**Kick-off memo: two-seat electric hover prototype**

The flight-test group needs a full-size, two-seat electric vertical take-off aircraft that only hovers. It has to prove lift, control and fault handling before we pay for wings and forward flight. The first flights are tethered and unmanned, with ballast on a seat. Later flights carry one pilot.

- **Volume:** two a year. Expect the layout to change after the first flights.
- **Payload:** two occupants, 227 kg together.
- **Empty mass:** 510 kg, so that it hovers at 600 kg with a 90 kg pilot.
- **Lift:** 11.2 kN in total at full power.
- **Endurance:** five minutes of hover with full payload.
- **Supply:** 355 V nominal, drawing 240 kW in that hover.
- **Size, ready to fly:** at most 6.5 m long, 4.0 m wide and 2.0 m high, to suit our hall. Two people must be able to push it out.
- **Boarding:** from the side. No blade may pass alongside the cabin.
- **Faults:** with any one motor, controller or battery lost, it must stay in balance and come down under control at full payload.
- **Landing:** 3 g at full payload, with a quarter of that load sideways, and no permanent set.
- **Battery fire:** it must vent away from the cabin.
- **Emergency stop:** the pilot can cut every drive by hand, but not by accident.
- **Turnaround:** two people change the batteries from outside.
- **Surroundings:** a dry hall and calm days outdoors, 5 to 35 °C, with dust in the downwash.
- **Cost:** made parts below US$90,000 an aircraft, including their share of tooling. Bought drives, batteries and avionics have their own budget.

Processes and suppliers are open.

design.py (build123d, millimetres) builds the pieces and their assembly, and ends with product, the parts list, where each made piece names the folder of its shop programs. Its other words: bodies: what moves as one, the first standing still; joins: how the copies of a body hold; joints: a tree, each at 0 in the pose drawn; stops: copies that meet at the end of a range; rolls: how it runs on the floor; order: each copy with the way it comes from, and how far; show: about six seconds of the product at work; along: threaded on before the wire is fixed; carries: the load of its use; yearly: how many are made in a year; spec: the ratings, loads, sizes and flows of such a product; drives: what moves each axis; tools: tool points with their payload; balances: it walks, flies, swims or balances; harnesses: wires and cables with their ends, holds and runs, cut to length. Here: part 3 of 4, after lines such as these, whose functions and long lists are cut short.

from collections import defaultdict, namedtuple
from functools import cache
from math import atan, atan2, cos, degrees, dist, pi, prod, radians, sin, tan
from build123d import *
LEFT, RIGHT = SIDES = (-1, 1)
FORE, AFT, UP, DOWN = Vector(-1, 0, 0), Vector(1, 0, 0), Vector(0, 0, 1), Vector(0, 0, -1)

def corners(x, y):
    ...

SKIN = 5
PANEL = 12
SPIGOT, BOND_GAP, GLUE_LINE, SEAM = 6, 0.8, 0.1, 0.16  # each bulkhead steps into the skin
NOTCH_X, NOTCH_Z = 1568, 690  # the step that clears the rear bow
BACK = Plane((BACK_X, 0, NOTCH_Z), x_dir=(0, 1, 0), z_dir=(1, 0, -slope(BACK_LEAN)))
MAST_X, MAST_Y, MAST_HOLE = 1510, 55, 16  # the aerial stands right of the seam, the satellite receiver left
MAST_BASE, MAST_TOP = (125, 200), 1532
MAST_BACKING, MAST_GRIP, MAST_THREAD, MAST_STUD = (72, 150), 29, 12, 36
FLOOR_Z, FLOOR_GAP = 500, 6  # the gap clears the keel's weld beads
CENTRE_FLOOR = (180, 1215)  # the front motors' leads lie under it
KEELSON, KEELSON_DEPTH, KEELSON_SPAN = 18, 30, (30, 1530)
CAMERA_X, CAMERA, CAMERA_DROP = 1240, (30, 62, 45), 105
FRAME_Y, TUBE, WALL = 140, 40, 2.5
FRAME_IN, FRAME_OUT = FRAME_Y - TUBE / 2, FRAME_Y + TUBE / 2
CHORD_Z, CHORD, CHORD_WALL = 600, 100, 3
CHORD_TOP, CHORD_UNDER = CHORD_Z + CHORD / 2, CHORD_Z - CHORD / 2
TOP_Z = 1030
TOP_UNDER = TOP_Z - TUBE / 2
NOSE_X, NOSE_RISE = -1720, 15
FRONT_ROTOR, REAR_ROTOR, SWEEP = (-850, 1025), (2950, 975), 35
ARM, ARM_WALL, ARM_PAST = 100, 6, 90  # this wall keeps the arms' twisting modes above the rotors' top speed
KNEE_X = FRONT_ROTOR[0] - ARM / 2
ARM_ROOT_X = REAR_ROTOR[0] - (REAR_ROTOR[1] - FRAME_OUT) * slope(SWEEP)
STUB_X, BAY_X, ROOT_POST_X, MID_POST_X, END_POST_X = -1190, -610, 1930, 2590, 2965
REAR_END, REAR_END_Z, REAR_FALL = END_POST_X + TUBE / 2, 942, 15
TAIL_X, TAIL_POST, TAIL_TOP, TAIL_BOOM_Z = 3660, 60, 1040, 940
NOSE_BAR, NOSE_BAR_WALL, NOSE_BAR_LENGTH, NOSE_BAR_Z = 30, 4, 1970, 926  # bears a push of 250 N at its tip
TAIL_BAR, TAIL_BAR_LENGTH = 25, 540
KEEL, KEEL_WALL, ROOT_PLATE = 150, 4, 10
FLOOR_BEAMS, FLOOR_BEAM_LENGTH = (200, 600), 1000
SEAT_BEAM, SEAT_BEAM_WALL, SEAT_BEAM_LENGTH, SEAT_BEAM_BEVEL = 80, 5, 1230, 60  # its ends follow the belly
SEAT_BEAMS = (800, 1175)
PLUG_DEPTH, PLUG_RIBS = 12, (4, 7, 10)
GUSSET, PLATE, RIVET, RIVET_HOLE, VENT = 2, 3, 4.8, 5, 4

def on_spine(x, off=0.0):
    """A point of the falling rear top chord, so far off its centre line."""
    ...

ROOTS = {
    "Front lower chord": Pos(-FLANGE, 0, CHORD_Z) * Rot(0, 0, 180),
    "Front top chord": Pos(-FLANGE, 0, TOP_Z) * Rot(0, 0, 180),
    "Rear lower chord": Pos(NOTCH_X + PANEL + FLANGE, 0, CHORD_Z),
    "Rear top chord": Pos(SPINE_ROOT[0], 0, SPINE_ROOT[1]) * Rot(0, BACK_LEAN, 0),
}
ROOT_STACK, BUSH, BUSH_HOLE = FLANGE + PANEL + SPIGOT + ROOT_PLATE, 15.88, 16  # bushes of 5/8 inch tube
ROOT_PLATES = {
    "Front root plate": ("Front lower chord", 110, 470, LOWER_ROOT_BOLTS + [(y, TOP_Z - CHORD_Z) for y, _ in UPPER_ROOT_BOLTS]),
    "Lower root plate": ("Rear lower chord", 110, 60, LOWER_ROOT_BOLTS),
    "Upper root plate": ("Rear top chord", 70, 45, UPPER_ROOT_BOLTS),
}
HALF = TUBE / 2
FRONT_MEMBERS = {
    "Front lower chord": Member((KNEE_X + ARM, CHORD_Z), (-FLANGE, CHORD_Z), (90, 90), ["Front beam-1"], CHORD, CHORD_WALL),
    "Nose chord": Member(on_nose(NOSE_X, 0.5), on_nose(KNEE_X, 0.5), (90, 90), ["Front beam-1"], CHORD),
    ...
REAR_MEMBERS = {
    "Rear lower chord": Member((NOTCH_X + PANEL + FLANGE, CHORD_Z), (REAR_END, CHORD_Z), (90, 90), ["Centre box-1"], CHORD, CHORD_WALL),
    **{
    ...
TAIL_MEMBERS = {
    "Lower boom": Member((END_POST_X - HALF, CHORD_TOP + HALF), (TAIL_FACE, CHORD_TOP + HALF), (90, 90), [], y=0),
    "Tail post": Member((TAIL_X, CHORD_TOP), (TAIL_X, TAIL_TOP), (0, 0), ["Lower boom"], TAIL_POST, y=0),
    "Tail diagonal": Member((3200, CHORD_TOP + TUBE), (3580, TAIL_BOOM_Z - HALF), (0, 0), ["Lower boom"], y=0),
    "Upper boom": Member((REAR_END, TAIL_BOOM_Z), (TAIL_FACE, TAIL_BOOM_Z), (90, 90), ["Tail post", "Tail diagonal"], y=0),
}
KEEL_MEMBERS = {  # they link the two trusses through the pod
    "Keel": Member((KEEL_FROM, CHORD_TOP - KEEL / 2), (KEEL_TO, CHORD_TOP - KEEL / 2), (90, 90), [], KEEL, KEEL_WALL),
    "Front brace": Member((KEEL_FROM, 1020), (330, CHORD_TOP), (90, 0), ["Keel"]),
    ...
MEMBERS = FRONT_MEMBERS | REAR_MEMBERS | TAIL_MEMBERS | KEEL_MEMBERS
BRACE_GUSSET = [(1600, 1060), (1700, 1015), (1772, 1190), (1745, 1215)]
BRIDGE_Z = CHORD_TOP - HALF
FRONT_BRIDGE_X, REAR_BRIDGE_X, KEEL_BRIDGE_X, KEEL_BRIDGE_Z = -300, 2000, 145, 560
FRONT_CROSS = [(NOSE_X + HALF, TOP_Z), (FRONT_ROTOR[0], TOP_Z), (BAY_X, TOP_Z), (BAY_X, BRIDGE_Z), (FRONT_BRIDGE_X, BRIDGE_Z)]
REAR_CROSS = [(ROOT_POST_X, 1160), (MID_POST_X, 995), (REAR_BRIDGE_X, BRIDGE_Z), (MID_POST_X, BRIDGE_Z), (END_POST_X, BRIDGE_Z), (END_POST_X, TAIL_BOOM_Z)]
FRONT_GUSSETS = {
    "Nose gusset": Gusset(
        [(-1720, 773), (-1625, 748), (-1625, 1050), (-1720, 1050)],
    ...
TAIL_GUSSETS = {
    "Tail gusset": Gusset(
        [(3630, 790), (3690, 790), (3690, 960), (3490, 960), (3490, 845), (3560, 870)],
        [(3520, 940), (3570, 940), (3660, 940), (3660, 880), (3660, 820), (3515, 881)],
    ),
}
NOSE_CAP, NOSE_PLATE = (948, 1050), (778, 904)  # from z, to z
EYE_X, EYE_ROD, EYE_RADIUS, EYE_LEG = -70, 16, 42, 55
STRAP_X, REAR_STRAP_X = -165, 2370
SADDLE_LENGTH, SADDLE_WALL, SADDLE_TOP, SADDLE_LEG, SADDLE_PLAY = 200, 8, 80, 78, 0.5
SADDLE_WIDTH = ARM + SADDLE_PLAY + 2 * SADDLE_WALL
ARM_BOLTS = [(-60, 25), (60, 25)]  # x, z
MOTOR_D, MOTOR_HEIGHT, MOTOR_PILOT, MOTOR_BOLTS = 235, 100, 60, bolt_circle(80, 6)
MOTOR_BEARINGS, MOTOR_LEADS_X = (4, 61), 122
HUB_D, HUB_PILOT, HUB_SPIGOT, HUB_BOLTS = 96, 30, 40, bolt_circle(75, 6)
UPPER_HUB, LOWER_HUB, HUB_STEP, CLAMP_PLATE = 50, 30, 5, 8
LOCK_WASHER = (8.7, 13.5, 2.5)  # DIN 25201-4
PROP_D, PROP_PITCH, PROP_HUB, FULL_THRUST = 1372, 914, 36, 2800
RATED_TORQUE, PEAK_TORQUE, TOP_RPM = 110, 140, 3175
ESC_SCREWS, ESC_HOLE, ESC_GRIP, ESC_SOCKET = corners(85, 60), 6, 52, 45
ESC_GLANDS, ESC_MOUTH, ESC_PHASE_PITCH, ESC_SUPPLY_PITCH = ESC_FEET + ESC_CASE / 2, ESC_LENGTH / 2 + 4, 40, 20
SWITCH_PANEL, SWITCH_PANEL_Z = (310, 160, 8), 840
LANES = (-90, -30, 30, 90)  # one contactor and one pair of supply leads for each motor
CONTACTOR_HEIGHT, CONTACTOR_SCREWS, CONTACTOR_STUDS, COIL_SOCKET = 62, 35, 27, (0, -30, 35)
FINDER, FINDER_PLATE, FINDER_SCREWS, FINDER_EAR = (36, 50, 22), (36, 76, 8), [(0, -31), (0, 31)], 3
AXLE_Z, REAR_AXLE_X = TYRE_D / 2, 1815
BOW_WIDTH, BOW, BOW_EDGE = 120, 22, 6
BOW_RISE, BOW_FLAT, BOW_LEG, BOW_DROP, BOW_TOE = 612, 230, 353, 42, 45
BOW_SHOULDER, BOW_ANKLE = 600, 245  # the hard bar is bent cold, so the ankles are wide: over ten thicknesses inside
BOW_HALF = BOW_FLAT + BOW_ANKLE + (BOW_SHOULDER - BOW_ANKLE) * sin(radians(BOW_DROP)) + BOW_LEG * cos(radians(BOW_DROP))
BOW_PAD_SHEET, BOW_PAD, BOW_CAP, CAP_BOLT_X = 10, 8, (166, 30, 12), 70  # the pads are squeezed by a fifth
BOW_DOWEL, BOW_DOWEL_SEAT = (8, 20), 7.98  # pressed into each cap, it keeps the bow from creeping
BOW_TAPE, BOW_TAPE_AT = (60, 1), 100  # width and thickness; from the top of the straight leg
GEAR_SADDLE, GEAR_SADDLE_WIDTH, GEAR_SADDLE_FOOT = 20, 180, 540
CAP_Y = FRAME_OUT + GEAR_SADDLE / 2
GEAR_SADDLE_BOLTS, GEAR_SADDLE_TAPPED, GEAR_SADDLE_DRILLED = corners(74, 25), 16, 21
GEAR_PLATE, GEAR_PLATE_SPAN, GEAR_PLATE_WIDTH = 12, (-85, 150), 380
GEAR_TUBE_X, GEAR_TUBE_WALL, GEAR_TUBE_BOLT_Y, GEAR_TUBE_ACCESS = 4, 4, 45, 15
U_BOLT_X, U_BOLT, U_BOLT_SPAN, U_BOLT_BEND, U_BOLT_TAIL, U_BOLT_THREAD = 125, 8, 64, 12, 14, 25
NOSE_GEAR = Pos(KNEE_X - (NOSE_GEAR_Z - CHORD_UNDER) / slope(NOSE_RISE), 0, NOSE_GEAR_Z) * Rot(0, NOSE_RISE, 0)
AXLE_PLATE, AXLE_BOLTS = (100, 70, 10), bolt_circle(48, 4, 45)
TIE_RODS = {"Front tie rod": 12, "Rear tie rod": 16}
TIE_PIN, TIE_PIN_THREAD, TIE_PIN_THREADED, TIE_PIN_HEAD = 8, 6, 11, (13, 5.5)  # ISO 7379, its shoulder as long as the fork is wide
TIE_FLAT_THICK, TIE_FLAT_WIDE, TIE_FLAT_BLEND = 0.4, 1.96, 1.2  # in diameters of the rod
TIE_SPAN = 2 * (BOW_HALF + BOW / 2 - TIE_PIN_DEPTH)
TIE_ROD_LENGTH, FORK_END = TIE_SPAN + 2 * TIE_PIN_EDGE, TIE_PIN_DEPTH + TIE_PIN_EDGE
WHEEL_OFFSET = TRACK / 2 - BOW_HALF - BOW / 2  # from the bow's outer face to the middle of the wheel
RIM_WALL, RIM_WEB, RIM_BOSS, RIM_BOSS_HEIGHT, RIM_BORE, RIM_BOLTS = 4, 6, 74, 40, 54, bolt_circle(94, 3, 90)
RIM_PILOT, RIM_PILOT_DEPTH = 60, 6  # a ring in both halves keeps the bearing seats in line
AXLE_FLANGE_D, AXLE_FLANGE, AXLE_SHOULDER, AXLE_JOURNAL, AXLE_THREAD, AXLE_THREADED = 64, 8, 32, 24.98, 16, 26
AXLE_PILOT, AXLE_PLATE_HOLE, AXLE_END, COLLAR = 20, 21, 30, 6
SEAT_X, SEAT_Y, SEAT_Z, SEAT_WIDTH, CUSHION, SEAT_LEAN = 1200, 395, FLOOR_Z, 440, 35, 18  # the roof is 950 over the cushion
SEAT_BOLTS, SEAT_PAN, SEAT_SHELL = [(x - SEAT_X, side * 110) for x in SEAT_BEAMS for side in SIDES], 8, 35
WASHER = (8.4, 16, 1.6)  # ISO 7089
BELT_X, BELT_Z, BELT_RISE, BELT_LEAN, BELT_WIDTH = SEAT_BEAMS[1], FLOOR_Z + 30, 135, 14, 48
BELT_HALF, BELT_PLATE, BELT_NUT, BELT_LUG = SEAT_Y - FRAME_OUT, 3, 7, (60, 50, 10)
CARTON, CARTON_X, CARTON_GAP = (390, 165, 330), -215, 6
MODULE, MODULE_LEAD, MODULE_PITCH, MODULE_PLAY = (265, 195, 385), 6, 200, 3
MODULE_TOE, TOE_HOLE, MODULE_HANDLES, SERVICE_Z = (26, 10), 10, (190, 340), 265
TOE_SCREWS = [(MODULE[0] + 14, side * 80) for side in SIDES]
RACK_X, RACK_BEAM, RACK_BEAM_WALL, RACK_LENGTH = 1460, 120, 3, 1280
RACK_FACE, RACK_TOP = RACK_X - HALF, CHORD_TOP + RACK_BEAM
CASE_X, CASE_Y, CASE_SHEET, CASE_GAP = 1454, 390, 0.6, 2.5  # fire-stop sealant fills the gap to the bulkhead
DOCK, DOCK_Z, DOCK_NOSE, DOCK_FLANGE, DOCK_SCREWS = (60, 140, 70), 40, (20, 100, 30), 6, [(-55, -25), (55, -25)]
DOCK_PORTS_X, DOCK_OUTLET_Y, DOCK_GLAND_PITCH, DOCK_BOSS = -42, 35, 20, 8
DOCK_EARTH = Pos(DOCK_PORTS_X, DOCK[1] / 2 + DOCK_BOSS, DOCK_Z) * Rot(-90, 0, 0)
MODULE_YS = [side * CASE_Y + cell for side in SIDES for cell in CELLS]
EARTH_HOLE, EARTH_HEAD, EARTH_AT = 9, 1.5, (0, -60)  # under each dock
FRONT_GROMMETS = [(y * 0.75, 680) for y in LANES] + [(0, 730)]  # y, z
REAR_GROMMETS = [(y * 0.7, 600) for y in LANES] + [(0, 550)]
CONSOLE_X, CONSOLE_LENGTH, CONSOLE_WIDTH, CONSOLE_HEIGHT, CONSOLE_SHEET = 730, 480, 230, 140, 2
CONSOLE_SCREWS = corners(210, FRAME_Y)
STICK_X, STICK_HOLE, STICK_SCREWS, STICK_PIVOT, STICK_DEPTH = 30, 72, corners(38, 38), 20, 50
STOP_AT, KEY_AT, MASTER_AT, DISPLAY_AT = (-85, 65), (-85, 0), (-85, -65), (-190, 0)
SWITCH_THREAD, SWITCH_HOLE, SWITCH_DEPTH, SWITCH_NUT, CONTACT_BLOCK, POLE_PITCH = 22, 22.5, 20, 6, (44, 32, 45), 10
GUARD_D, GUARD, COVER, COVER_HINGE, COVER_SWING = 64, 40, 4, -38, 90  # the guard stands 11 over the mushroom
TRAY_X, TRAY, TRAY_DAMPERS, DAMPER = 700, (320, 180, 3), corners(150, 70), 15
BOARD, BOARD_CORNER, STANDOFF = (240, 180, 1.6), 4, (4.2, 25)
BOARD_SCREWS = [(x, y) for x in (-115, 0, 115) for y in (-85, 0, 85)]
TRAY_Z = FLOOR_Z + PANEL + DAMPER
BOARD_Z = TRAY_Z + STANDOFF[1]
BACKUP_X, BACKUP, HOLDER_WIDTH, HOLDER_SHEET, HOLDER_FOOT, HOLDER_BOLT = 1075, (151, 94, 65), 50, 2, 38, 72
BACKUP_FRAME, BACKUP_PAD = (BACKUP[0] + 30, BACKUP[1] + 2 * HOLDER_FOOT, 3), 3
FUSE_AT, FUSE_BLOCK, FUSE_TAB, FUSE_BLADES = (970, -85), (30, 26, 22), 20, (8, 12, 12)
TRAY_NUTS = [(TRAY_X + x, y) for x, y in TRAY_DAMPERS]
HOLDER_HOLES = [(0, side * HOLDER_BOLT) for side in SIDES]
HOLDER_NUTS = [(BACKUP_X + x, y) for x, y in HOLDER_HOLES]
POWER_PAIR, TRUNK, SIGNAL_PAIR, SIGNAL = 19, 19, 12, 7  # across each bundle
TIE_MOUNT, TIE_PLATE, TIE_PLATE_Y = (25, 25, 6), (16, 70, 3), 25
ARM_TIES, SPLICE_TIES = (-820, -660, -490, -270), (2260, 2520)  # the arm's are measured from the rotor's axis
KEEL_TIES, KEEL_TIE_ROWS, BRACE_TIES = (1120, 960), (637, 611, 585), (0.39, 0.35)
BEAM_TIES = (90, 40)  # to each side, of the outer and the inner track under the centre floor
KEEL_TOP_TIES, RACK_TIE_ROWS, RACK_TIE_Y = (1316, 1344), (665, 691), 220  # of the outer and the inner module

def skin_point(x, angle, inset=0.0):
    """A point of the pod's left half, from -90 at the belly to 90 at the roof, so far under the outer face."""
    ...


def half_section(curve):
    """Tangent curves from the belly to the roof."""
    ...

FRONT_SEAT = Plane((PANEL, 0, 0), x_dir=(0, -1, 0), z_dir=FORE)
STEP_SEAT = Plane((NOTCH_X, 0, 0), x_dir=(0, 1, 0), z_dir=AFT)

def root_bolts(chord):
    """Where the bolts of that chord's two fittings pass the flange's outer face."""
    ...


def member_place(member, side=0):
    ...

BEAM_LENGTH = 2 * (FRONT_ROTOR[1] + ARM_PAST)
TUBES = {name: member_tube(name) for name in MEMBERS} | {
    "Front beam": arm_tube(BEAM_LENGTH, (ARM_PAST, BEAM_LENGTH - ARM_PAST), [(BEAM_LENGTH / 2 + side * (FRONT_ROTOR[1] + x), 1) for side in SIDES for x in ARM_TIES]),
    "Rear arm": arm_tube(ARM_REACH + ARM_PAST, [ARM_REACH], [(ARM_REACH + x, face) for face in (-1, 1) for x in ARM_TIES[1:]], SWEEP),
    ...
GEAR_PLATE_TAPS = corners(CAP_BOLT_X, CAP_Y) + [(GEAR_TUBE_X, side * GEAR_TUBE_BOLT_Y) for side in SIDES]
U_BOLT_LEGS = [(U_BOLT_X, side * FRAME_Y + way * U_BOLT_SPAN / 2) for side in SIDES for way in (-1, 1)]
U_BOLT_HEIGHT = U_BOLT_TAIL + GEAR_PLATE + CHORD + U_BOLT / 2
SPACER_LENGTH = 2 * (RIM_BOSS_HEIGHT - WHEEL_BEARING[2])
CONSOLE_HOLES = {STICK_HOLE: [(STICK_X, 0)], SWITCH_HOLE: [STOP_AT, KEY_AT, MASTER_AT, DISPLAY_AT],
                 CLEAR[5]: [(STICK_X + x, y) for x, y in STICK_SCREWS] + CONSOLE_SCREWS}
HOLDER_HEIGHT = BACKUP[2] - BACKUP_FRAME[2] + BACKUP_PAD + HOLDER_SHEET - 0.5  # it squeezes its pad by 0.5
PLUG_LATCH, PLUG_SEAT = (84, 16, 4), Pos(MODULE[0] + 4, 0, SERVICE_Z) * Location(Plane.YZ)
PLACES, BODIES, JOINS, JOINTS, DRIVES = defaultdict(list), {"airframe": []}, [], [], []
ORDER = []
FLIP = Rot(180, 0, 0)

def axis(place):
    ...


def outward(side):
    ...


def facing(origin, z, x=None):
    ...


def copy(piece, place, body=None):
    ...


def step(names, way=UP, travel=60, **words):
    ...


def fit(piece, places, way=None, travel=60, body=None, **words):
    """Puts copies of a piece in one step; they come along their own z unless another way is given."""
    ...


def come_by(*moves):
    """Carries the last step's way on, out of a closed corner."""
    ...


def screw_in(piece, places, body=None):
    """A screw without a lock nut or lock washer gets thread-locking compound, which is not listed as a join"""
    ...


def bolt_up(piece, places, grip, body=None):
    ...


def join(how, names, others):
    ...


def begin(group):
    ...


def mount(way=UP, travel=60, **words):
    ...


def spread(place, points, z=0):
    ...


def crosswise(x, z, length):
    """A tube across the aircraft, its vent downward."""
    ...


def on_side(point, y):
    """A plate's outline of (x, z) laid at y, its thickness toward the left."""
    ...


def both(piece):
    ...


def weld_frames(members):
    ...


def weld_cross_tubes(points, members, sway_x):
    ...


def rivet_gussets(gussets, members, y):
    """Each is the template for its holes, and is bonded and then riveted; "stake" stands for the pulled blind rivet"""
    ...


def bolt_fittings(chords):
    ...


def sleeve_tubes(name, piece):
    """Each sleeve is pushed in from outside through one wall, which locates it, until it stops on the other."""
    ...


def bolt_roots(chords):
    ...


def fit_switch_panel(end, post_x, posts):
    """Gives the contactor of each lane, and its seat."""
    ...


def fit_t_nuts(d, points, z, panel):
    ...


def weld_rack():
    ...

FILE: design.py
def build_pod():
    """Gives the cross tube that carries the front leads."""
    beams = fit("Floor beam", [crosswise(x, FLOOR_Z - HALF, FLOOR_BEAM_LENGTH) for x in FLOOR_BEAMS[:1]])
    weld_frames(KEEL_MEMBERS)
    beams = beams + fit("Floor beam", [crosswise(x, FLOOR_Z - HALF, FLOOR_BEAM_LENGTH) for x in FLOOR_BEAMS[1:]])
    seat_beams = fit("Seat beam", [crosswise(x, FLOOR_Z - HALF, SEAT_BEAM_LENGTH) * FLIP for x in SEAT_BEAMS], DOWN)
    bridge = fit("Cross tube", [crosswise(KEEL_BRIDGE_X, KEEL_BRIDGE_Z, 2 * FRAME_IN)], UP, 120)
    join("weld", beams + seat_beams + bridge, both("Keel"))
    lugs = [on_side((BELT_X, FLOOR_Z), side * (SEAT_Y + BELT_HALF) + (side > 0) * BELT_LUG[2]) for side in SIDES]
    join("weld", fit("Belt lug", lugs, UP), seat_beams[1:])
    weld_rack()
    for number, side in enumerate(SIDES, 1):
        for name, tubes in zip(ROOT_PLATES, (["Keel", "Front brace"], ["Keel"], ["Rear brace"])):
            seat = Pos(0, side * FRAME_Y, 0) * ROOTS[ROOT_PLATES[name][0]] * Location(Plane.YZ.offset(-ROOT_STACK))
            join("weld", fit(name, [seat]), [f"{tube}-{number}" for tube in tubes])
        for face in SIDES:
            gusset = fit("Brace gusset", [on_side(BRACE_GUSSET[0], side * FRAME_Y + face * HALF + (face > 0) * PLATE)], outward(face))
            join("weld", gusset, [f"Rear brace-{number}", f"Rear strut-{number}"])
    plug_tubes({"Floor beam": (0, 1), "Rack beam": (0, 1), "Rack bearer": (0, 1), "Rear strut": (1,)})
    sleeve_tubes("Keel", "Keel sleeve")
    for side in SIDES:
        for x, y in SEAT_BOLTS:
            join("crimp", fit("Rivet nut M8", [Pos(SEAT_X + x, side * SEAT_Y + y, FLOOR_Z)]), [seat_beams[SEAT_BEAMS.index(SEAT_X + x)]])
        join("glue", fit("Floor", [Pos(0, 0, FLOOR_Z) if side == RIGHT else Pos(0, 0, FLOOR_Z + PANEL) * FLIP], outward(side), 400), beams)
    centre = fit("Centre floor", [Pos(0, 0, FLOOR_Z)], travel=200)
    join("glue", centre, beams + seat_beams)
    fit_t_nuts(4, TRAY_NUTS + [FUSE_AT], FLOOR_Z, centre)
    fit_t_nuts(8, HOLDER_NUTS, FLOOR_Z, centre)
    for nut, (_, y) in zip(fit("Rivet nut M5", spread(Pos(CONSOLE_X, 0, CHORD_TOP), CONSOLE_SCREWS)), CONSOLE_SCREWS):
        join("crimp", [nut], [both("Keel")[y > 0]])
    join("glue", fit("Front bulkhead", [Location(FRONT_SEAT)]), both("Front root plate"))
    join("glue", fit("Step bulkhead", [Location(STEP_SEAT)]), both("Lower root plate"))
    shelf = fit("Shelf", [Pos(0, 0, NOTCH_Z)], AFT, 200)
    join("glue", shelf, ["Step bulkhead-1"])
    join("glue", fit("Rear bulkhead", [Location(BACK)], AFT, 100), both("Upper root plate") + shelf)
    for wall, seat, points in (("Front bulkhead-1", FRONT_SEAT, FRONT_GROMMETS), ("Step bulkhead-1", STEP_SEAT, REAR_GROMMETS)):
        join("snap", fit("Grommet", spread(Location(seat), points, -SPIGOT), travel=25), [wall])
    for chord, wall in zip(ROOTS, ("Front", "Front", "Step", "Rear")):
        join("glue", fit("Root bush", [bolt * Pos(0, 0, ROOT_PLATE - ROOT_STACK) for bolt in root_bolts(chord)], travel=25), [f"{wall} bulkhead-1"])
    return bridge[0]

def close_pod():
    join("glue", fit("Keelson", [on_side((0, 0), KEELSON / 2)], DOWN), both("Floor beam") + both("Seat beam"))
    for side, name in zip(SIDES, ("Left skin", "Right skin")):
        join("glue", fit(name, [Pos()], outward(side), 800), ["Front bulkhead-1", "Step bulkhead-1", "Rear bulkhead-1", "Keelson-1"])
    join("glue", ["Right skin-1"], ["Left skin-1"])
    mast = Pos(MAST_X, 0, MAST_TOP)
    from_cabin = through_door((0, 0, -50), (-500, 0, -250))
    join("glue", fit("Mast base", [mast]) + fit("Mast backing", [mast], **from_cabin), ["Left skin-1", "Right skin-1"])
    fit("Satellite receiver", [mast * Pos(0, -MAST_Y, 0)])
    fit("Aerial", [mast * Pos(0, MAST_Y, 0)])
    fit("Mast nut", [mast * Pos(0, side * MAST_Y, -MAST_GRIP) * FLIP for side in SIDES], **from_cabin)
    roof, ahead = (half_section(lambda a: skin_point(x, a, SKIN + 2 * GLUE_LINE))[-1].mirror(Plane.XZ) for x in (CAMERA_X, CAMERA_X - 1))
    pad = facing(roof @ 0.5, (roof % 0.5).cross(ahead @ 0.5 - roof @ 0.5), roof % 0.5)
    join("glue", fit("Cabin camera", [pad], **through_door((0, 0, -50), (-300, 0, -250))), ["Right skin-1"])


def clamp_bow(crown, face, seats):
    """The bow lies on two rubber pads, and two dowelled caps on its other face (1 top, -1 under) draw it down until they seat on their sleeves."""
    turned_over, middles = crown * Rot(0 if face > 0 else 180, 0, 0), [(0, side * CAP_Y) for side in SIDES]
    for pad, seat in zip(fit("Bow pad", spread(turned_over, middles, -BOW / 2 - BOW_PAD), travel=20), seats):
        join("glue", [pad], [seat])
    fit("Bow", [crown], path=[UP * 4, FORE * 400] if face > 0 else [axis(turned_over) * 400])
    fit("Bow sleeve", spread(turned_over, corners(CAP_BOLT_X, CAP_Y), -BOW / 2 - BOW_PAD), travel=35)
    caps = fit("Bow cap", spread(turned_over, middles, BOW / 2), travel=20)
    for dowel, cap in zip(fit("Bow dowel", spread(turned_over, middles, BOW / 2 + BOW_CAP[2] - BOW_DOWEL[1]), travel=25), caps):
        join("press", [dowel], [cap])
    screw_in("Bow bolt", spread(turned_over, corners(CAP_BOLT_X, CAP_Y), BOW / 2 + BOW_CAP[2]))


def pin_tie_rod(middle, name):
    """It comes into both forks from below. A washer makes up the front rod's thinner ends; the nuts seat on the pins' shoulders."""
    shim, below = WASHER[2] * (name == "Front tie rod"), -axis(middle)
    fit(name, [middle * Pos(-shim / 2, 0, 0) * Rot(90, 0, 0)], below)
    eyes = [middle * Pos(0, side * TIE_SPAN / 2, 0) * Rot(0, -90, 0) for side in SIDES]
    if shim:
        fit("Washer M8", [eye * Pos(0, 0, -(TIE_FLAT_THICK * TIE_RODS[name] + shim) / 2) for eye in eyes], below)
    fit("Tie pin", [eye * Pos(0, 0, AXLE_PILOT / 2) for eye in eyes], travel=35)
    fit(f"Nut M{TIE_PIN_THREAD}", [eye * Pos(0, 0, -AXLE_PILOT / 2) * FLIP for eye in eyes], travel=15)


def fit_wheels(crown, end):
    middle = crown * Pos(0, 0, -BOW_RISE)
    feet = [middle * Rot(-90 * side, 0, 0) * Pos(0, 0, BOW_HALF + BOW / 2) for side in SIDES]
    for foot in feet:
        fit("Axle plate", [foot * Pos(0, 0, -BOW) * FLIP])
    for foot, hand in zip(feet, ("left", "right")):
        wheel, centre = f"{end} {hand} wheel", foot * Pos(0, 0, WHEEL_OFFSET)
        fit("Stub axle", [foot], travel=FORK_END + 5)
        screw_in("Axle screw", spread(foot, AXLE_BOLTS, AXLE_FLANGE))
        begin(wheel)
        tyre = fit("Tyre", [centre], body=wheel)
        halves = (centre, centre * Rot(0, 180, 0))
        rims = fit("Rim half", halves[:1], body=wheel)
        fit("Rim pilot", [halves[1] * Pos(0, 0, -RIM_PILOT_DEPTH)], body=wheel)
        rims = rims + fit("Rim half", halves[1:], body=wheel)
        join("press", rims, tyre)  # the beads are a tight fit on their seats
        bolt_up("Rim bolt", spread(centre, RIM_BOLTS, RIM_WEB), 2 * RIM_WEB, wheel)
        for half, rim in zip(halves, rims):
            seat = half * Pos(0, 0, SPACER_LENGTH / 2)
            if half is halves[1]:
                fit("Bearing spacer", [half * Pos(0, 0, -SPACER_LENGTH / 2)], travel=80)
            outer, _ = step([copy("Bearing outer", seat, wheel), copy("Bearing inner", seat)], axis(half))
            join("press", [outer], [rim])
        mount(axis(foot), 130)
        fit("Axle collar", [centre * Pos(0, 0, RIM_BOSS_HEIGHT)])
        fit("Nut M16", [centre * Pos(0, 0, RIM_BOSS_HEIGHT + COLLAR)])
        JOINTS.append({"name": wheel, "type": "hinge", "on": "airframe", "moves": wheel, "at": centre.position, "axis": outward(RIGHT)})
    pin_tie_rod(middle, f"{end.title()} tie rod")


FINDER_PLACE = Pos(FRONT_BRIDGE_X, 0, BRIDGE_Z - HALF - FINDER_PLATE[2]) * FLIP


def build_front():
    chords = ["Front lower chord", "Front top chord"]
    begin("front truss")
    beam = fit("Front beam", [crosswise(FRONT_ROTOR[0], CHORD_Z, BEAM_LENGTH)])
    weld_frames(FRONT_MEMBERS)
    join("weld", fit("Gear tube", [NOSE_GEAR * Pos(GEAR_TUBE_X, -FRAME_IN, HALF) * Rot(0, 0, 90)], DOWN), both("Nose chord"))
    bridges = weld_cross_tubes(FRONT_CROSS, FRONT_MEMBERS, BAY_X)
    join("weld", fit("Nose bar", [crosswise(NOSE_X - NOSE_BAR / 2, NOSE_BAR_Z, NOSE_BAR_LENGTH)], FORE), both("Nose post"))
    join("weld", fit("Belly plate", [Pos(FRONT_ROTOR[0], 0, CHORD_UNDER - PLATE)], DOWN), beam + both("Front lower chord"))
    join("weld", fit("Lifting eye", [Pos(EYE_X, -FRAME_Y, TOP_Z + HALF)]), ["Front top chord-1"])
    sleeve_tubes("Front beam", "Arm sleeve")
    contactors = fit_switch_panel("front", FRONT_ROTOR[0], "Beam post")
    rivet_gussets(FRONT_GUSSETS, FRONT_MEMBERS, FRAME_OUT)
    for name, (foot, _) in (("Nose cap", NOSE_CAP), ("Nose plate", NOSE_PLATE)):
        join("glue", fit(name, [facing((NOSE_X, 0, foot), FORE, UP)]), both("Nose post"))
    join("glue", fit("Finder plate", [FINDER_PLACE * Pos(0, 0, -FINDER_PLATE[2])]), [bridges[FRONT_BRIDGE_X, BRIDGE_Z]])
    fit("Range finder", [FINDER_PLACE])
    screw_in("Sensor screw", spread(FINDER_PLACE, FINDER_SCREWS, FINDER_EAR))
    bolt_fittings(chords)
    under = NOSE_GEAR * Pos(0, 0, -GEAR_PLATE)
    for side in SIDES:
        fit("U bolt", [under * Pos(U_BOLT_X, side * FRAME_Y, -U_BOLT_TAIL) * Rot(0, 0, 90)], path=[axis(under) * U_BOLT_HEIGHT, outward(side) * 100])
    fit("Gear plate", [under], -axis(under))
    fit("Gear screw", spread(NOSE_GEAR, GEAR_PLATE_TAPS[4:], GEAR_TUBE_WALL), travel=90)
    fit("Nut M8", [leg * FLIP for leg in spread(under, U_BOLT_LEGS)], travel=20)
    crown = under * Pos(0, 0, -BOW_PAD - BOW / 2)
    clamp_bow(crown, -1, 2 * ["Gear plate-1"])
    mount(FORE, 100)
    bolt_roots(chords)
    fit_wheels(crown, "front")
    return bridges, contactors


def build_rear():
    chords = ["Rear lower chord", "Rear top chord"]
    begin("rear truss")
    box = fit("Centre box", [crosswise(ARM_ROOT_X, CHORD_Z, 2 * FRAME_IN)])
    weld_frames(REAR_MEMBERS)
    for side, chord in zip(SIDES, both("Rear lower chord")):
        root = Pos(ARM_ROOT_X, side * FRAME_OUT, CHORD_Z) * Rot(0, 0, side * (90 - SWEEP)) * Rot(90 + 90 * side, 0, 0)
        join("weld", fit("Rear arm", [root], outward(side)), [chord])
    bridges = weld_cross_tubes(REAR_CROSS, REAR_MEMBERS, MID_POST_X)
    for z, way in ((CHORD_UNDER - PLATE, DOWN), (CHORD_TOP, UP)):
        splice = fit("Splice plate", [Pos(ARM_ROOT_X, 0, z)], path=[way * 40, FORE * 100, outward(LEFT) * 700])
        join("weld", splice, both("Rear arm") + both("Rear lower chord"))
    weld_frames(TAIL_MEMBERS)
    join("weld", ["Lower boom-1"], [bridges[END_POST_X, BRIDGE_Z]])
    join("weld", ["Upper boom-1"], [bridges[END_POST_X, TAIL_BOOM_Z]])
    for z, way in ((TAIL_TOP + TAIL_BAR / 2, UP), (CHORD_TOP - TAIL_BAR / 2, DOWN)):
        join("weld", fit("Tail bar", [crosswise(TAIL_X, z, TAIL_BAR_LENGTH)], way), ["Tail post-1"])
    contactors = fit_switch_panel("rear", END_POST_X, "End post")
    rivet_gussets(TAIL_GUSSETS, TAIL_MEMBERS, HALF)
    sleeve_tubes("Rear arm", "Arm sleeve")
    sleeve_tubes("Rear lower chord", "Chord sleeve")
    bolt_fittings(chords)
    for side in SIDES:
        fit("Gear saddle", [on_side((REAR_AXLE_X, CHORD_Z), side * FRAME_OUT + (side > 0) * GEAR_SADDLE)], outward(side))
        face = facing((REAR_AXLE_X, side * (FRAME_OUT + GEAR_SADDLE), CHORD_Z), outward(side), AFT)
        bolt_up("Saddle bolt", spread(face, GEAR_SADDLE_BOLTS), GEAR_SADDLE + TUBE)
    crown = Pos(REAR_AXLE_X, 0, AXLE_Z + BOW_RISE)
    clamp_bow(crown, 1, both("Gear saddle"))
    mount(AFT, 400)
    bolt_roots(chords)
    fit_wheels(crown, "rear")
    return bridges, contactors


# A station: its place, its arm, the hand of its upper rotor, and the angle at which the blades stand.
STATIONS = {
    "front left": (Pos(FRONT_ROTOR[0], -FRONT_ROTOR[1], CHORD_Z) * Rot(0, 0, -90), "Front beam-1", 1, 60),
    "front right": (Pos(FRONT_ROTOR[0], FRONT_ROTOR[1], CHORD_Z) * Rot(0, 0, 90), "Front beam-1", -1, 60),
    "rear left": (Pos(REAR_ROTOR[0], -REAR_ROTOR[1], CHORD_Z) * Rot(0, 0, SWEEP - 90), "Rear arm-1", -1, 10),
    "rear right": (Pos(REAR_ROTOR[0], REAR_ROTOR[1], CHORD_Z) * Rot(0, 0, 90 - SWEEP), "Rear arm-2", 1, 85),
}
Drive = namedtuple("Drive", "stator base controller case")


def build_station(name):
    """The upper motor turns one propeller; the lower one turns the other way, with two stacked crosswise."""
    station, _, hand, angle = STATIONS[name]
    levels = {f"{name} upper": station, f"{name} lower": station * FLIP}
    motors, drives = {}, {}
    for (rotor, level), turn in zip(levels.items(), (angle, 35 - angle)):
        base = level * Pos(0, 0, SADDLE_TOP)
        begin(f"{rotor} motor")
        fit("Motor saddle", [level])
        stator, bell = copy("Motor stator", base), copy("Motor bell", base * Rot(0, 0, turn), rotor)
        step([stator, copy("Motor winding", base), *(copy("Motor bearing", base * Pos(0, 0, z)) for z in MOTOR_BEARINGS), bell], axis(level))
        fit("Lock washer", spread(base * FLIP, MOTOR_BOLTS, SADDLE_WALL), travel=10)
        screw_in("Motor screw", spread(base * FLIP, MOTOR_BOLTS, SADDLE_WALL + LOCK_WASHER[2]))
        mount(axis(level))
        bolt_up("Arm bolt", [level * Pos(x, SADDLE_WIDTH / 2, z) * Rot(-90, 0, 0) for x, z in ARM_BOLTS], SADDLE_WIDTH)
        motors[rotor] = stator, bell, base, base * Rot(0, 0, turn) * Pos(0, 0, MOTOR_HEIGHT)
    for (rotor, level), tier, height, count, spin in zip(levels.items(), ("Upper", "Lower"), (UPPER_HUB, LOWER_HUB), (1, 2), (hand, -hand)):
        stator, bell, base, flange = motors[rotor]
        case = level * Pos(0, SADDLE_WIDTH / 2, 0) * Rot(-90, 0, 0)
        drives[rotor] = Drive(stator, base, fit("Controller", [case])[0], case)
        screw_in("Controller screw", spread(case, ESC_SCREWS, ESC_GRIP))
        fit(f"{tier} hub", [flange], body=rotor)
        for k in range(count):
            seat = flange * Pos(0, 0, height + (k + 0.5) * PROP_HUB) * Rot(0, 0, 90 * k)
            blades = "CCW propeller" if spin > 0 else "CW propeller"
            fit(f"Wide {blades}" if tier == "Upper" else blades, [seat if tier == "Upper" else seat * FLIP], axis(level), body=rotor)
        top = flange * Pos(0, 0, height + count * PROP_HUB + CLAMP_PLATE)
        fit("Clamp plate", [top * FLIP], axis(level), body=rotor)
        fit("Lock washer", spread(top, HUB_BOLTS), travel=10, body=rotor)
        screw_in(f"{tier} propeller bolt", spread(top, HUB_BOLTS, LOCK_WASHER[2]), rotor)
        JOINTS.append({"name": rotor, "type": "hinge", "on": "airframe", "moves": rotor, "at": base.position, "axis": UP * spin})
        DRIVES.append({"joint": rotor, "by": [stator, bell], "rated": RATED_TORQUE, "peak": PEAK_TORQUE, "speed": TOP_RPM * 6})
    return drives


def plug_tubes(tubes):
    """Closes open ends: 0 is a tube's start, 1 its far end."""
    for name, ends in tubes.items():
        tube = TUBES[name]
        for number, place in enumerate(PLACES[name], 1):
            for end in ends:
                mouth = place * facing((end * tube.length, 0, 0), AFT if end else FORE, outward(RIGHT))
                join("press", fit(f"End plug {tube.width} x {tube.depth}", [mouth], travel=PLUG_DEPTH + 4), [f"{name}-{number}"])
                if name == "Rear strut":
                    come_by(-axis(place) * 200)


def through_door(*moves):
    return {"path": [*moves, (0, -1400, 0)]}


def fit_cases():
    for side, sill in zip(SIDES, both("Rack sill")):
        begin("left case" if side == LEFT else "right case")
        case = fit("Pack case", [Pos(CASE_X, side * CASE_Y, RACK_TOP)])
        walls = [on_side((CASE_X, RACK_TOP), side * CASE_Y + k * MODULE_PITCH + CASE_SHEET / 2) for k in (-1, 0, 1)]
        join("weld", fit("Case wall", walls, AFT, 360), case)
        mount(AFT, 360)
        join("glue", case, ["Rack beam-1", sill])
    for y in MODULE_YS:
        holes = [facing((RACK_FACE, y + across, RACK_TOP + z), FORE) for across, z in DOCK_SCREWS]
        join("crimp", fit("Rivet nut M8", holes, travel=20), ["Rack beam-1"])
        fit("Module dock", [Pos(CASE_X, y, RACK_TOP)], FORE, 40)
        screw_in("Dock screw", [hole * Pos(0, 0, DOCK_FLANGE) for hole in holes])


def fit_packs():
    """The modules go in last, so all wiring is done dead; two screws free one for a change."""
    for y in MODULE_YS:
        pack = Pos(CASE_X + MODULE_PLAY, y, RACK_TOP + CASE_SHEET)
        step([copy("Battery module", pack), copy("Service plug", pack * PLUG_SEAT)], AFT, 360)
        screw_in("Toe screw", spread(pack, TOE_SCREWS, MODULE_TOE[1]))


CONSOLE_TOP = Pos(CONSOLE_X, 0, CHORD_TOP + CONSOLE_HEIGHT)
CONTACT_BLOCKS = {name: CONSOLE_TOP * Pos(*at, -CONSOLE_SHEET - SWITCH_NUT) * FLIP for name, at in (("stop", STOP_AT), ("key", KEY_AT), ("master", MASTER_AT))}
FUSE_PLACE = Pos(*FUSE_AT, FLOOR_Z + PANEL)


def fit_avionics():
    fit("Damper", spread(Pos(0, 0, FLOOR_Z + PANEL), TRAY_NUTS), travel=20)
    begin("avionics")
    tray = Pos(TRAY_X, 0, TRAY_Z)
    sheet = fit("Avionics tray", [tray])
    join("press", fit("Standoff", spread(tray, BOARD_SCREWS), DOWN, 15), sheet)
    fit("Flight board", [Pos(TRAY_X, 0, BOARD_Z)])
    screw_in("Board screw", spread(Pos(TRAY_X, 0, BOARD_Z), BOARD_SCREWS, BOARD[2]))
    mount(UP, 250)
    screw_in("Tray screw", spread(tray, TRAY_DAMPERS, TRAY[2]))
    backup = Pos(BACKUP_X, 0, FLOOR_Z + PANEL)
    fit("Backup frame", [backup])
    fit("Backup battery", [backup])
    pad = fit("Battery pad", [backup * Pos(0, 0, BACKUP[2]) * Rot(0, 0, 90)])
    join("glue", pad, fit("Backup holder", [backup * Pos(0, 0, BACKUP_FRAME[2])], travel=150))
    screw_in("Floor screw", spread(backup, HOLDER_HOLES, BACKUP_FRAME[2] + HOLDER_SHEET))
    fit("Fuse holder", [FUSE_PLACE], travel=200)
    screw_in("Tray screw", [FUSE_PLACE * Pos(0, 0, 2)])


def furnish_cabin():
    """Each belt is anchored on the frame: through the keel, and on a lug of the rear seat beam."""
    for side in (RIGHT, LEFT):
        seat = Pos(SEAT_X, side * SEAT_Y, SEAT_Z)
        fit("Seat", [seat], travel=200)
        fit("Washer M8", spread(seat, SEAT_BOLTS, SEAT_PAN))
        fit("Seat bolt", spread(seat, SEAT_BOLTS, SEAT_PAN + WASHER[2]))
        fit("Lap belt", [Pos(BELT_X, side * SEAT_Y, BELT_Z) * Rot(0, BELT_LEAN, 0)], UP, 160)
        screw_in("Belt bolt", [facing((BELT_X, side * FRAME_IN, BELT_Z), outward(-side))])
        screw_in("Belt screw", [facing((BELT_X, side * (SEAT_Y + BELT_HALF + BELT_LUG[2]), BELT_Z), outward(side))])
    begin("console")
    fit("Console", [Pos(CONSOLE_X, 0, CHORD_TOP)])
    stick = CONSOLE_TOP * Pos(STICK_X, 0, 0)
    step([copy("Stick base", stick), copy("Stick grip", stick * Pos(0, 0, STICK_PIVOT), "stick")])
    bolt_up("Stick screw", spread(stick, STICK_SCREWS, 5), 5 + CONSOLE_SHEET)
    stop = CONSOLE_TOP * Pos(*STOP_AT)
    hinge = stop * Pos(COVER_HINGE, 0, GUARD + COVER / 2)
    step([copy("Stop button", stop), copy("Stop cover", hinge, "stop cover")])
    fit("Key switch", spread(CONSOLE_TOP, [KEY_AT, MASTER_AT]))
    fit("Display", [CONSOLE_TOP * Pos(*DISPLAY_AT)])
    fit("Switch nut", [seat * FLIP for seat in spread(CONSOLE_TOP, CONSOLE_HOLES[SWITCH_HOLE], -CONSOLE_SHEET)])
    fit("Contact block", list(CONTACT_BLOCKS.values()))
    mount(**through_door((0, 0, 150)))
    screw_in("Console screw", spread(Pos(CONSOLE_X, 0, CHORD_TOP), CONSOLE_SCREWS, CONSOLE_SHEET))
    JOINTS.append({"name": "stick", "type": "ball", "on": "airframe", "moves": "stick", "at": stick.position + UP * STICK_PIVOT, "axis": UP,
                   "range": {"tilt": [-20, 20], "lean": [-20, 20], "turn": [-20, 20]}, "holds_by": "hand"})
    JOINTS.append({"name": "stop cover", "type": "hinge", "on": "airframe", "moves": "stop cover", "at": hinge.position, "axis": outward(LEFT),
                   "range": [0, COVER_SWING], "holds_by": "hand"})


def load_for_test():
    seat = PLACES["Seat"][1]
    places = spread(seat, [(CARTON_X, side * (CARTON[1] + CARTON_GAP) / 2) for side in SIDES], CUSHION)
    cartons = fit("Ballast carton", places, **through_door((-150, 0, 0), (0, 0, 160)))
    join("rests", cartons, ["Seat-2"])
    join("tie", fit("Ballast strap", [seat], in_place="tied"), ["Seat-2"])
    join("tie", fit("Tether strap", [Pos(STRAP_X, -FRAME_Y, TOP_Z)], in_place="tied"), ["Front top chord-1"])
    spine = Pos(REAR_STRAP_X, FRAME_Y, on_spine(REAR_STRAP_X)[1]) * Rot(0, REAR_FALL, 0)
    join("tie", fit("Rear tether strap", [spine], in_place="tied"), ["Rear top chord-2"])
    leg = Pos(0, BOW_FLAT, -BOW_SHOULDER) * Rot(-BOW_DROP, 0, 0) * Pos(0, BOW_TAPE_AT, BOW_SHOULDER) * Rot(90, 0, 0)
    join("glue", fit("Bow tape", [PLACES["Bow"][1] * Rot(0, 0, turn) * leg for turn in (0, 180)], in_place="wound"), ["Bow-2"])


# ======== Wiring
# Four channels share nothing that one fault can take down. Each is one module and two motors of opposite hands at diagonal
# stations; with one lost the aircraft stays in balance, and the other six lift 8.4 kN.
# 355 V: each module has two outlets fused at 150 A. An outlet feeds one controller through its dock, a contactor and a
#   sleeved pair of 25 mm2: 85 A in the hover with full payload, 130 A at full thrust. Each controller reaches its motor by
#   "... phases". Both poles float, and are opened inside the module unless its channel is armed, so no lead is live then.
#   Each module's housing has its own lead to the frame through its dock ("... earth"), and watches the insulation through
#   it; trusses, saddles, motors and controllers are bonded by their bolts, on seats masked from the coat.
# PACK1 to 4, 13.8 V, 3 A: each module's converter ("... pack data"). The fused backup battery stands behind each through a
#   diode, stays unloaded while they run, and is charged on the bench.
# ARMED1 to 4, 0.5 A, fused at 2 A: through that channel's own poles of key and stop button ("Stop loop ...") to its module's
#   enable input and, through a 0.5 A fuse for each motor, to the contactor's coil and the controller's isolated bus input.
#   No processor holds a contactor. The contactors close on dead outlets; the module then precharges its two controllers.
# Lanes A and B, 0.3 A each, fused at 1 A: either flies the aircraft alone, from two modules or the backup, with its own pole of
#   the master switch, 5 V and 3.3 V regulators, processor, inertial unit, barometer and half of the stick. Both are on all four
#   channels' CAN buses, which carry throttle, speed and the modules' state; B takes over when A falls silent.
# AUX, 5 V, 0.6 A: a third such supply, for display, range finder and satellite receiver, each fused, on the cabin's CAN bus.
# The two trunks carry the coils and the controllers' buses; the front one has the range finder too.

LANE_ROTORS = dict(zip(LANES, ("left lower", "left upper", "right lower", "right upper")))
CHANNELS = {"front": dict(zip(LANES, (4, 3, 2, 1))), "rear": dict(zip(LANES, (1, 2, 3, 4)))}  # the modules count from the left
POWER_WIRE, PEAK_AMPS = "25 mm2 silicone 600 V", 130
PLUG_LENGTH = {"M8 4": 30, "SMA": 14, "M12 5": 40, "Deutsch 6": 26, "Micro-Fit 2x1": 8, "ring M6": 11, "ring M8": 11, "spade 4.8": 12, "ferrule": 5}
Stop = namedtuple("Stop", "name kind words at way")  # an end or a hold: where its free length starts, and which way

CHANNEL_ROWS, SUPPLY_ROWS = {1: -42, 2: -14, 3: 14, 4: 42}, {"A": -64, "B": 64, "AUX": -77}  # on the board
SOCKETS = {"backup": ((102, -66), ["BACKUP", "GND"])}  # of the flight board, from J1 on: place, and nets from pin 1 on
for k, row in CHANNEL_ROWS.items():
    for end, x in (("front", -104), ("rear", 104)):  # pins 1 to 5 as on a CiA 303 M12 plug, then the coil
        SOCKETS[f"{end} {k}"] = (x, row), ["GND", f"{end.upper()}{k}", "GND", f"CANH{k}", f"CANL{k}", f"{end.upper()}{k}", "GND", "GND"]
    SOCKETS[f"pack {k}"] = (76, row), [f"PACK{k}", "GND", f"CANH{k}", f"CANL{k}", f"ARMED{k}", "GND"]
    SOCKETS[f"loop {k}"] = (-55, row), [f"FEED{k}", f"ARMED{k}"]
for supply, row in SUPPLY_ROWS.items():
    SOCKETS[f"master {supply}"] = (-80, row), [f"FEED_{supply}", f"+12V_{supply}"]
for supply, side in zip("AB", SIDES):
    SOCKETS[f"stick {supply}"] = (55, side * 78), [f"{net}_{supply}" for net in ("+3V3", "PITCH", "ROLL", "YAW", "CLIMB")] + ["GND"]
SOCKETS |= {  # the M8 plugs are pinned to CiA 303, the finder's to DroneCAN
    "display": ((-62, 81), ["DISPLAY", "CANH", "GND", "CANL"]),
    "receiver": ((83, -78), ["RECEIVER", "CANH", "GND", "CANL"]),
    "finder": ((-98, 81), ["FINDER", "CANH", "CANL", "GND"]),
    "aerial": ((103, 63), ["RF", "GND"]),
}


def terminal(name, on, by, place, **words):
    """The wires leave along the place's z, in a row along its x."""
    words = {"on": on, "by": by, "at": place.position, "out": axis(place), "row": Plane(place).x_dir, **words}
    return Stop(name, "ends", words, place.position + axis(place) * PLUG_LENGTH.get(by, 0), axis(place))


def reference(name):
    return f"J{list(SOCKETS).index(name) + 1}"


def socket(name):
    x, y = SOCKETS[name][0]
    words = {"board": "Flight board-1", "ref": reference(name), "keyed": "marked sleeves"}
    if FRAME_IN - abs(y) < 50:
        words["after"] = "Board screw-1"  # close beside a keel: plugged before the tray is lowered in
    return Stop(reference(name), "ends", words, Vector(TRAY_X + x, y, BOARD_Z + 18), UP)


def hold(name, at, way, **words):
    return Stop(name, "holds", {"at": Vector(at), "along": way, **words}, Vector(at), way)


def mounted(name, on, at, normal, way, bundle):
    """A cable tie on a mount that is bonded to that face."""
    saddle = fit("Tie mount", [facing(at, normal, way)], travel=20)
    join("glue", saddle, [on])
    return hold(name, Vector(at) + normal * (TIE_MOUNT[2] + bundle / 2), way, tie=saddle[0])


def on_member(name, side, part, y=0, z=0):
    member = MEMBERS[name]
    return (member_place(member, side) * Pos(part * dist(member.start, member.end), y, z)).position


def over_brace(side, part):
    normal = axis(member_place(MEMBERS["Rear brace"]))
    return mounted("brace", both("Rear brace")[side > 0], on_member("Rear brace", side, part, z=HALF), normal, outward(-side), SIGNAL)


def along_keel(side, row):
    return [mounted(f"keel {x}", both("Keel")[side > 0], (x, side * FRAME_IN, KEEL_TIE_ROWS[row]), outward(-side), FORE, SIGNAL) for x in KEEL_TIES]


def over_keel(side, x):
    return mounted("keel top", both("Keel")[side > 0], (x, side * FRAME_Y, CHORD_TOP), UP, outward(-side), POWER_PAIR)


def on_rack(name, at, normal, way):
    return mounted(name, "Rack beam-1", at, normal, way, POWER_PAIR)


def under_beam(x, y):
    beam = dict(zip(FLOOR_BEAMS + SEAT_BEAMS, both("Floor beam") + both("Seat beam")))[x]
    return mounted(f"beam {x}", beam, (x, y, FLOOR_Z - TUBE), DOWN, FORE, POWER_PAIR)


def on_floor(x, y, way, bundle):
    return mounted(f"floor {x:g}", "Centre floor-1", (x, y, FLOOR_Z + PANEL), UP, way, bundle)


def dock_of(channel):
    """That module's dock and its place, its side, and whether it is the inner one."""
    y = MODULE_YS[channel - 1]
    return f"Module dock-{channel}", Pos(CASE_X, y, RACK_TOP), RIGHT if y > 0 else LEFT, abs(y) < CASE_Y


def on_bridge(end, x, y, bundle):
    return mounted(f"bridge {abs(x)}", BRIDGES[end][x, BRIDGE_Z], (x, y, CHORD_TOP), UP, FORE if end == "front" else AFT, bundle)


def on_splice(y, bundle):
    return [mounted(f"splice {x}", "Splice plate-2", (x, y, CHORD_TOP + PLATE), UP, AFT, bundle) for x in SPLICE_TIES]


def under_top_tube(x, bundle):
    tie = mounted(f"top tube {-x}", BRIDGES["front"][x, TOP_Z], (x, 0, TOP_UNDER), DOWN, FORE, bundle)
    come_by(AFT * 80, UP * 200)
    return tie


def over_arm(name, stations):
    """Ties on the arm's top, or on the splice plate where that lies there."""
    station, arm, *_ = STATIONS[name]
    ties = []
    for x in stations:
        on, z = ("Splice plate-2", ARM / 2 + PLATE) if x == ARM_TIES[0] else (arm, ARM / 2)
        ties.append(mounted(f"{name} {-x}", on, (station * Pos(x, 0, z)).position, UP, Plane(station).x_dir, SIGNAL_PAIR))
    return ties

@cache
def under_arm(name):
    """Tie plates, screwed on because they hang over the lower blades; gives the ties on each flank."""
    station, front, ties = STATIONS[name][0], name.startswith("front"), defaultdict(list)
    for x in ARM_TIES[not front :]:
        seat = station * Pos(x, 0, -ARM / 2 - PLATE * (front and x in ARM_TIES[:3])) * FLIP
        strip = fit("Tie plate", [seat], travel=20)[0]
        screw_in("Tie screw", [seat * Pos(0, 0, TIE_PLATE[2])])
        for flank in SIDES:
            at = seat * Pos(0, -flank * TIE_PLATE_Y, TIE_MOUNT[2] + POWER_PAIR / 2)
            ties[flank].append(hold(f"arm {-x}", at.position, Plane(station).x_dir, tie=strip))
    return ties


def cut_length(start, points, end):
    """Of a fair curve from one hold to the next, with a little slack."""
    curve = Edge.make_spline([start.at, *points, end.at], [start.way, -end.way if end.kind == "ends" else end.way], scale=False)
    return round(1.01 * curve.length)


def harness(name, runs, **words):
    """A run is its cover, then ends, holds and the points that it is led through."""
    loom = {"name": name[0].upper() + name[1:], "after": ORDER[-1]["put"][0], "ends": {}, "holds": {}, "runs": [], **words}
    for cover, *items in runs:
        via, last, points = [], None, []
        for item in items:
            if isinstance(item, Stop):
                loom[item.kind][item.name] = item.words
                via += [cut_length(last, points, item), *points, item.name] if last else [item.name]
                last, points = item, []
            else:
                points.append(Vector(item))
        loom["runs"].append({"via": via, "cover": cover} if cover else via)
    HARNESSES.append(loom)


def cable(size, name, to, colours, amps, kind="screened cable", skip=0):
    """From that socket of the board, pin for pin after those that it skips."""
    cores = [[net, str(pin + skip), str(pin), colour, amps] for pin, (net, colour) in enumerate(zip(SOCKETS[name][1][skip:], colours.split()), 1)]
    return {"kind": f"{len(cores)}x{size} {kind}", "from": reference(name), "to": to, "cores": cores}


def wire_supply(end, lane):
    """From a dock behind the seats into the tunnel between the keels, through the bulkhead to its contactor, and under the arm to the controller."""
    rotor, side = f"{end} {LANE_ROTORS[lane]}", RIGHT if lane > 0 else LEFT
    name, drive, flank = rotor.rsplit(" ", 1)[0], ROTORS[rotor], LEFT if rotor.endswith("lower") else RIGHT
    dock, place, feeding, inner = dock_of(CHANNELS[end][lane])
    outlet = (DOCK_PORTS_X, (feeding if end == "rear" else -feeding) * DOCK_OUTLET_Y, DOCK_Z - DOCK[2] / 2 - DOCK_BOSS)
    pack = terminal("pack", dock, "ferrule", place * facing(outlet, DOWN, outward(RIGHT)), pitch=DOCK_GLAND_PITCH, after=dock)
    contactor, seat = CONTACTORS[end][lane]
    top = (seat * Pos(0, 0, CONTACTOR_HEIGHT)).position
    feed = terminal("feed", contactor, "ring M8", facing(top - outward(side) * CONTACTOR_STUDS / 2, DOWN, FORE))
    load = terminal("load", contactor, "ring M8", facing(top + outward(side) * CONTACTOR_STUDS / 2, DOWN.rotate(Axis.X, -10 * side), FORE))
    glands = terminal("controller", drive.controller, "ferrule", drive.case * facing((-ESC_MOUTH, 0, ESC_GLANDS), FORE, outward(RIGHT)), pitch=ESC_SUPPLY_PITCH)
    arm = under_arm(name)[flank]
    corner = (STATIONS[name][0] * Pos(-195, flank * 75, -60)).position  # clear of the arm's edge
    y, z = (FRONT_GROMMETS if end == "front" else REAR_GROMMETS)[LANES.index(lane)]
    if end == "front":
        keel, track = over_keel(feeding, KEEL_TOP_TIES[inner]), feeding * BEAM_TIES[not inner]
        drop = [keel] if inner else [(keel.at.X, feeding * (CASE_Y - 70), keel.at.Z), keel]
        floor = [under_beam(x, track) for x in (*SEAT_BEAMS[::-1], FLOOR_BEAMS[1])]
        crossed = under_beam(FLOOR_BEAMS[0], lane)
        crossing = [floor[-1].at + (crossed.at - floor[-1].at) * part + UP * 16 * feeding for part in (0.3, 0.7)]  # the right pairs over the left
        riser = mounted("riser", KEEL_BRIDGE, (KEEL_BRIDGE_X - HALF, lane, KEEL_BRIDGE_Z), FORE, UP, POWER_PAIR)
        fork = mounted("beam", "Front beam-1", (FRONT_ROTOR[0], lane, CHORD_TOP), UP, FORE, POWER_PAIR)
        inside = [(keel.at.X, track, FLOOR_Z + 60), *floor, *crossing, crossed, (riser.at.X + 15, lane, crossed.at.Z + 20), riser]
        outside = [riser, (50, y, z), (-30, y, z), *(on_bridge(end, x, lane, POWER_PAIR) for x in (FRONT_BRIDGE_X, BAY_X))]
        turn = [(KNEE_X - 15, lane, CHORD_TOP + 5), mounted("turn", "Front beam-1", (KNEE_X, y, CHORD_Z - 15), FORE, DOWN, POWER_PAIR)]
        under = [(KNEE_X, lane + side * 15, CHORD_UNDER - 25 - 12 * inner)]
    else:
        splice, fork = on_splice(lane, POWER_PAIR)
        drop = [on_rack(f"rack {at}", (RACK_FACE, feeding * at, RACK_TIE_ROWS[inner]), FORE, outward(-feeding)) for at in (CASE_Y, RACK_TIE_Y)[inner:]]
        rack = on_rack("under rack", (RACK_X, lane / 2, CHORD_TOP), DOWN, AFT)
        inside = [(RACK_FACE - 40, y + side * 50, drop[-1].at.Z), rack.at + (-55, side * 5, 8), rack]
        outside = [rack, (NOTCH_X - 20, y, z), (NOTCH_X + 40, y, z), on_bridge(end, REAR_BRIDGE_X, lane, POWER_PAIR), splice]
        x = MID_POST_X + 70 + 50 * inner
        chord = mounted("turn", both("Rear lower chord")[side > 0], (x, side * FRAME_Y, CHORD_UNDER), DOWN, outward(side), POWER_PAIR)
        turn = [(MID_POST_X + HALF, lane, CHORD_TOP + 12), (x, lane - side * 10, CHORD_Z), chord]
        under = []
    wires = [("PACK+", "pack.1", "feed.1", "red"), ("DC+", "load.1", "controller.1", "red"), ("DC-", "pack.2", "controller.2", "black")]
    runs = [
        ("orange sleeve", pack, *drop, *inside),
        ("red sleeve", *outside, fork),
        (None, fork, feed),
        (None, fork, *turn),
        (None, load, turn[-1]),
        ("ties", turn[-1], *under, *arm, corner, glands),
    ]
    harness(f"{rotor} supply", runs, wires=[[net, start, to, f"{POWER_WIRE} {colour}", PEAK_AMPS] for net, start, to, colour in wires])


def wire_phases(rotor):
    drive = ROTORS[rotor]
    motor = terminal("motor", drive.stator, "lead", drive.base * facing((MOTOR_LEADS_X, 0, 7.5), AFT, outward(LEFT)), pitch=11)
    glands = terminal("controller", drive.controller, "ferrule", drive.case * facing((ESC_MOUTH, 0, ESC_GLANDS), AFT, outward(RIGHT)), pitch=ESC_PHASE_PITCH)
    wires = [[phase, f"motor.{k}", f"controller.{k}", f"{POWER_WIRE} black", PEAK_AMPS] for k, phase in enumerate("UVW", 1)]
    harness(f"{rotor} phases", [(None, motor, (motor.at + glands.at) / 2 + motor.way * 70, glands)], wires=wires)


def wire_trunk(end):
    if end == "front":
        root = on_floor(TRAY_X - TRAY[0] / 2 - 110, 0, FORE, TRUNK)
        floor = on_floor(CENTRE_FLOOR[0] + 120, 0, FORE, TRUNK)
        outside = hold("outside", (-30, *FRONT_GROMMETS[-1]), FORE)
        chord = mounted("chord", "Front top chord-2", (FRONT_BRIDGE_X, FRAME_Y, TOP_UNDER), DOWN, FORE, TRUNK)
        fork, coils = under_top_tube(BAY_X, TRUNK), under_top_tube(FRONT_ROTOR[0], SIGNAL_PAIR)
        finder = terminal("finder", "Range finder-1", "JST GH 4", FINDER_PLACE * facing((FINDER[0] / 2, 0, FINDER[2] / 2), AFT, outward(LEFT)))
        plugs, cables = [socket("finder")], [cable(0.14, "finder", "finder", "red white blue black", 0.15)]
        runs = [
            ("sleeve", root, floor, (KEEL_BRIDGE_X + 30, 0, BRIDGE_Z), (60, *FRONT_GROMMETS[-1]), outside, (-150, 90, 820), (-215, 135, 960), chord, fork),
            ("sleeve", fork, coils),
            (None, outside, finder),
        ]
    else:
        root = hold("root", (BACKUP_X - 130, 0, BOARD_Z + 55), AFT)
        holder = mounted("holder", "Backup holder-1", (BACKUP_X, 0, FLOOR_Z + PANEL + BACKUP_FRAME[2] + HOLDER_HEIGHT), UP, AFT, TRUNK)
        fork = on_bridge(end, REAR_BRIDGE_X, 0, TRUNK)
        coils = hold("coils", (END_POST_X - 170, 0, CHORD_TOP + 30), AFT)
        through = [(NOTCH_X + x, *REAR_GROMMETS[-1]) for x in (-200, -40, 50)]
        plugs, cables = [], []
        runs = [
            ("sleeve", root, holder, *through, fork),
            ("sleeve", fork, *on_splice(0, SIGNAL_PAIR), coils),
        ]
    plugs += [socket(f"{end} {channel}") for channel in CHANNEL_ROWS]
    runs = [("sleeve", plug, plug.at + root.way * 50 + (0, -plug.at.Y / 4, 50), root) for plug in plugs] + runs
    arms = {}
    for side, hand in zip(SIDES, ("left", "right")):
        arm = arms[hand] = over_arm(f"{end} {hand}", ARM_TIES[end == "front" :])
        if end == "front":
            way = [mounted(f"{hand} post", both("Beam post")[side > 0], (FRONT_ROTOR[0] + HALF, side * FRAME_Y, SWITCH_PANEL_Z), AFT, outward(side), SIGNAL_PAIR)]
            come_by(outward(-side) * 80, UP * 400)
        else:
            edge = mounted(f"{hand} splice", "Splice plate-2", (SPLICE_TIES[0], side * FRAME_OUT, CHORD_TOP + PLATE), UP, (AFT + outward(side)).normalized(), SIGNAL_PAIR)
            way = [(REAR_BRIDGE_X + 130, side * 55, CHORD_TOP + 40), edge]
        runs.append(("sleeve", fork, *way, *arm))
    for k, (lane, rotor) in enumerate(LANE_ROTORS.items()):
        (hand, tier), drive, (contactor, seat) = rotor.split(), ROTORS[f"{end} {rotor}"], CONTACTORS[end][lane]
        mouth = drive.case * facing((-ESC_MOUTH, -ESC_SOCKET if tier == "upper" else ESC_SOCKET, ESC_GLANDS), FORE, UP)
        runs.append((None, arms[hand][-1], terminal(rotor, drive.controller, "M12 5", mouth, keyed="marked sleeves")))
        runs.append((None, coils, terminal(f"coil {k + 1}", contactor, "Micro-Fit 2x1", seat * facing(COIL_SOCKET, outward(LEFT), AFT), keyed="marked sleeves")))
        plug = f"{end} {CHANNELS[end][lane]}"
        cables.append(cable(0.25, plug, rotor, "grey red black white blue", 0.05))  # grey is the screen's drain
        cables.append(cable(0.25, plug, f"coil {k + 1}", "red black", 0.2, "cable", skip=5))
    harness(f"{end} trunk", runs, cables=cables)


def wire_pack_data(channel):
    dock, place, side, inner = dock_of(channel)
    pack = terminal("pack", dock, "Deutsch 6", place * facing((DOCK_PORTS_X, 0, DOCK_Z + DOCK[2] / 2 + DOCK_BOSS), UP, outward(RIGHT)), keyed="marked sleeves")
    brace, board = over_brace(side, BRACE_TIES[inner]), socket(f"pack {channel}")
    way = [pack.at + (0, -side * 50, 45 if inner else 70), brace, brace.at + (-45, -side * (50 if inner else 65), -65),
           *along_keel(side, 2 - inner), board.at + (45, side * 25, 80 if inner else 65)]
    harness(f"module {channel} pack data", [(None, pack, *way, board)], cables=[cable(0.34, f"pack {channel}", "pack", "red black white blue yellow grey", 1.2)])


def wire_earth(channel):
    dock, place, *_ = dock_of(channel)
    post, seat = place * DOCK_EARTH, place * facing((RACK_FACE - CASE_X, *EARTH_AT), FORE)
    stud = fit("Earth stud", [seat], travel=20)
    join("crimp", stud, ["Rack beam-1"])
    housing = terminal("housing", dock, "ring M6", facing(post.position, DOWN, axis(post)))
    frame = terminal("frame", stud[0], "ring M6", facing(seat.position + FORE * EARTH_HEAD, outward(RIGHT), FORE))
    harness(f"module {channel} earth", [(None, housing, frame)], wires=[["PE", "housing.1", "frame.1", "16 mm2 silicone green-yellow"]])


def pole(switch, number):
    """The two screws of that pole."""
    place = CONTACT_BLOCKS[switch] * Pos((number - 2.5) * POLE_PITCH, 0, CONTACT_BLOCK[2]) * Rot(0, 0, 90)
    return terminal(switch, f"Contact block-{list(CONTACT_BLOCKS).index(switch) + 1}", "screw", place, pitch=2 * POLE_PITCH)
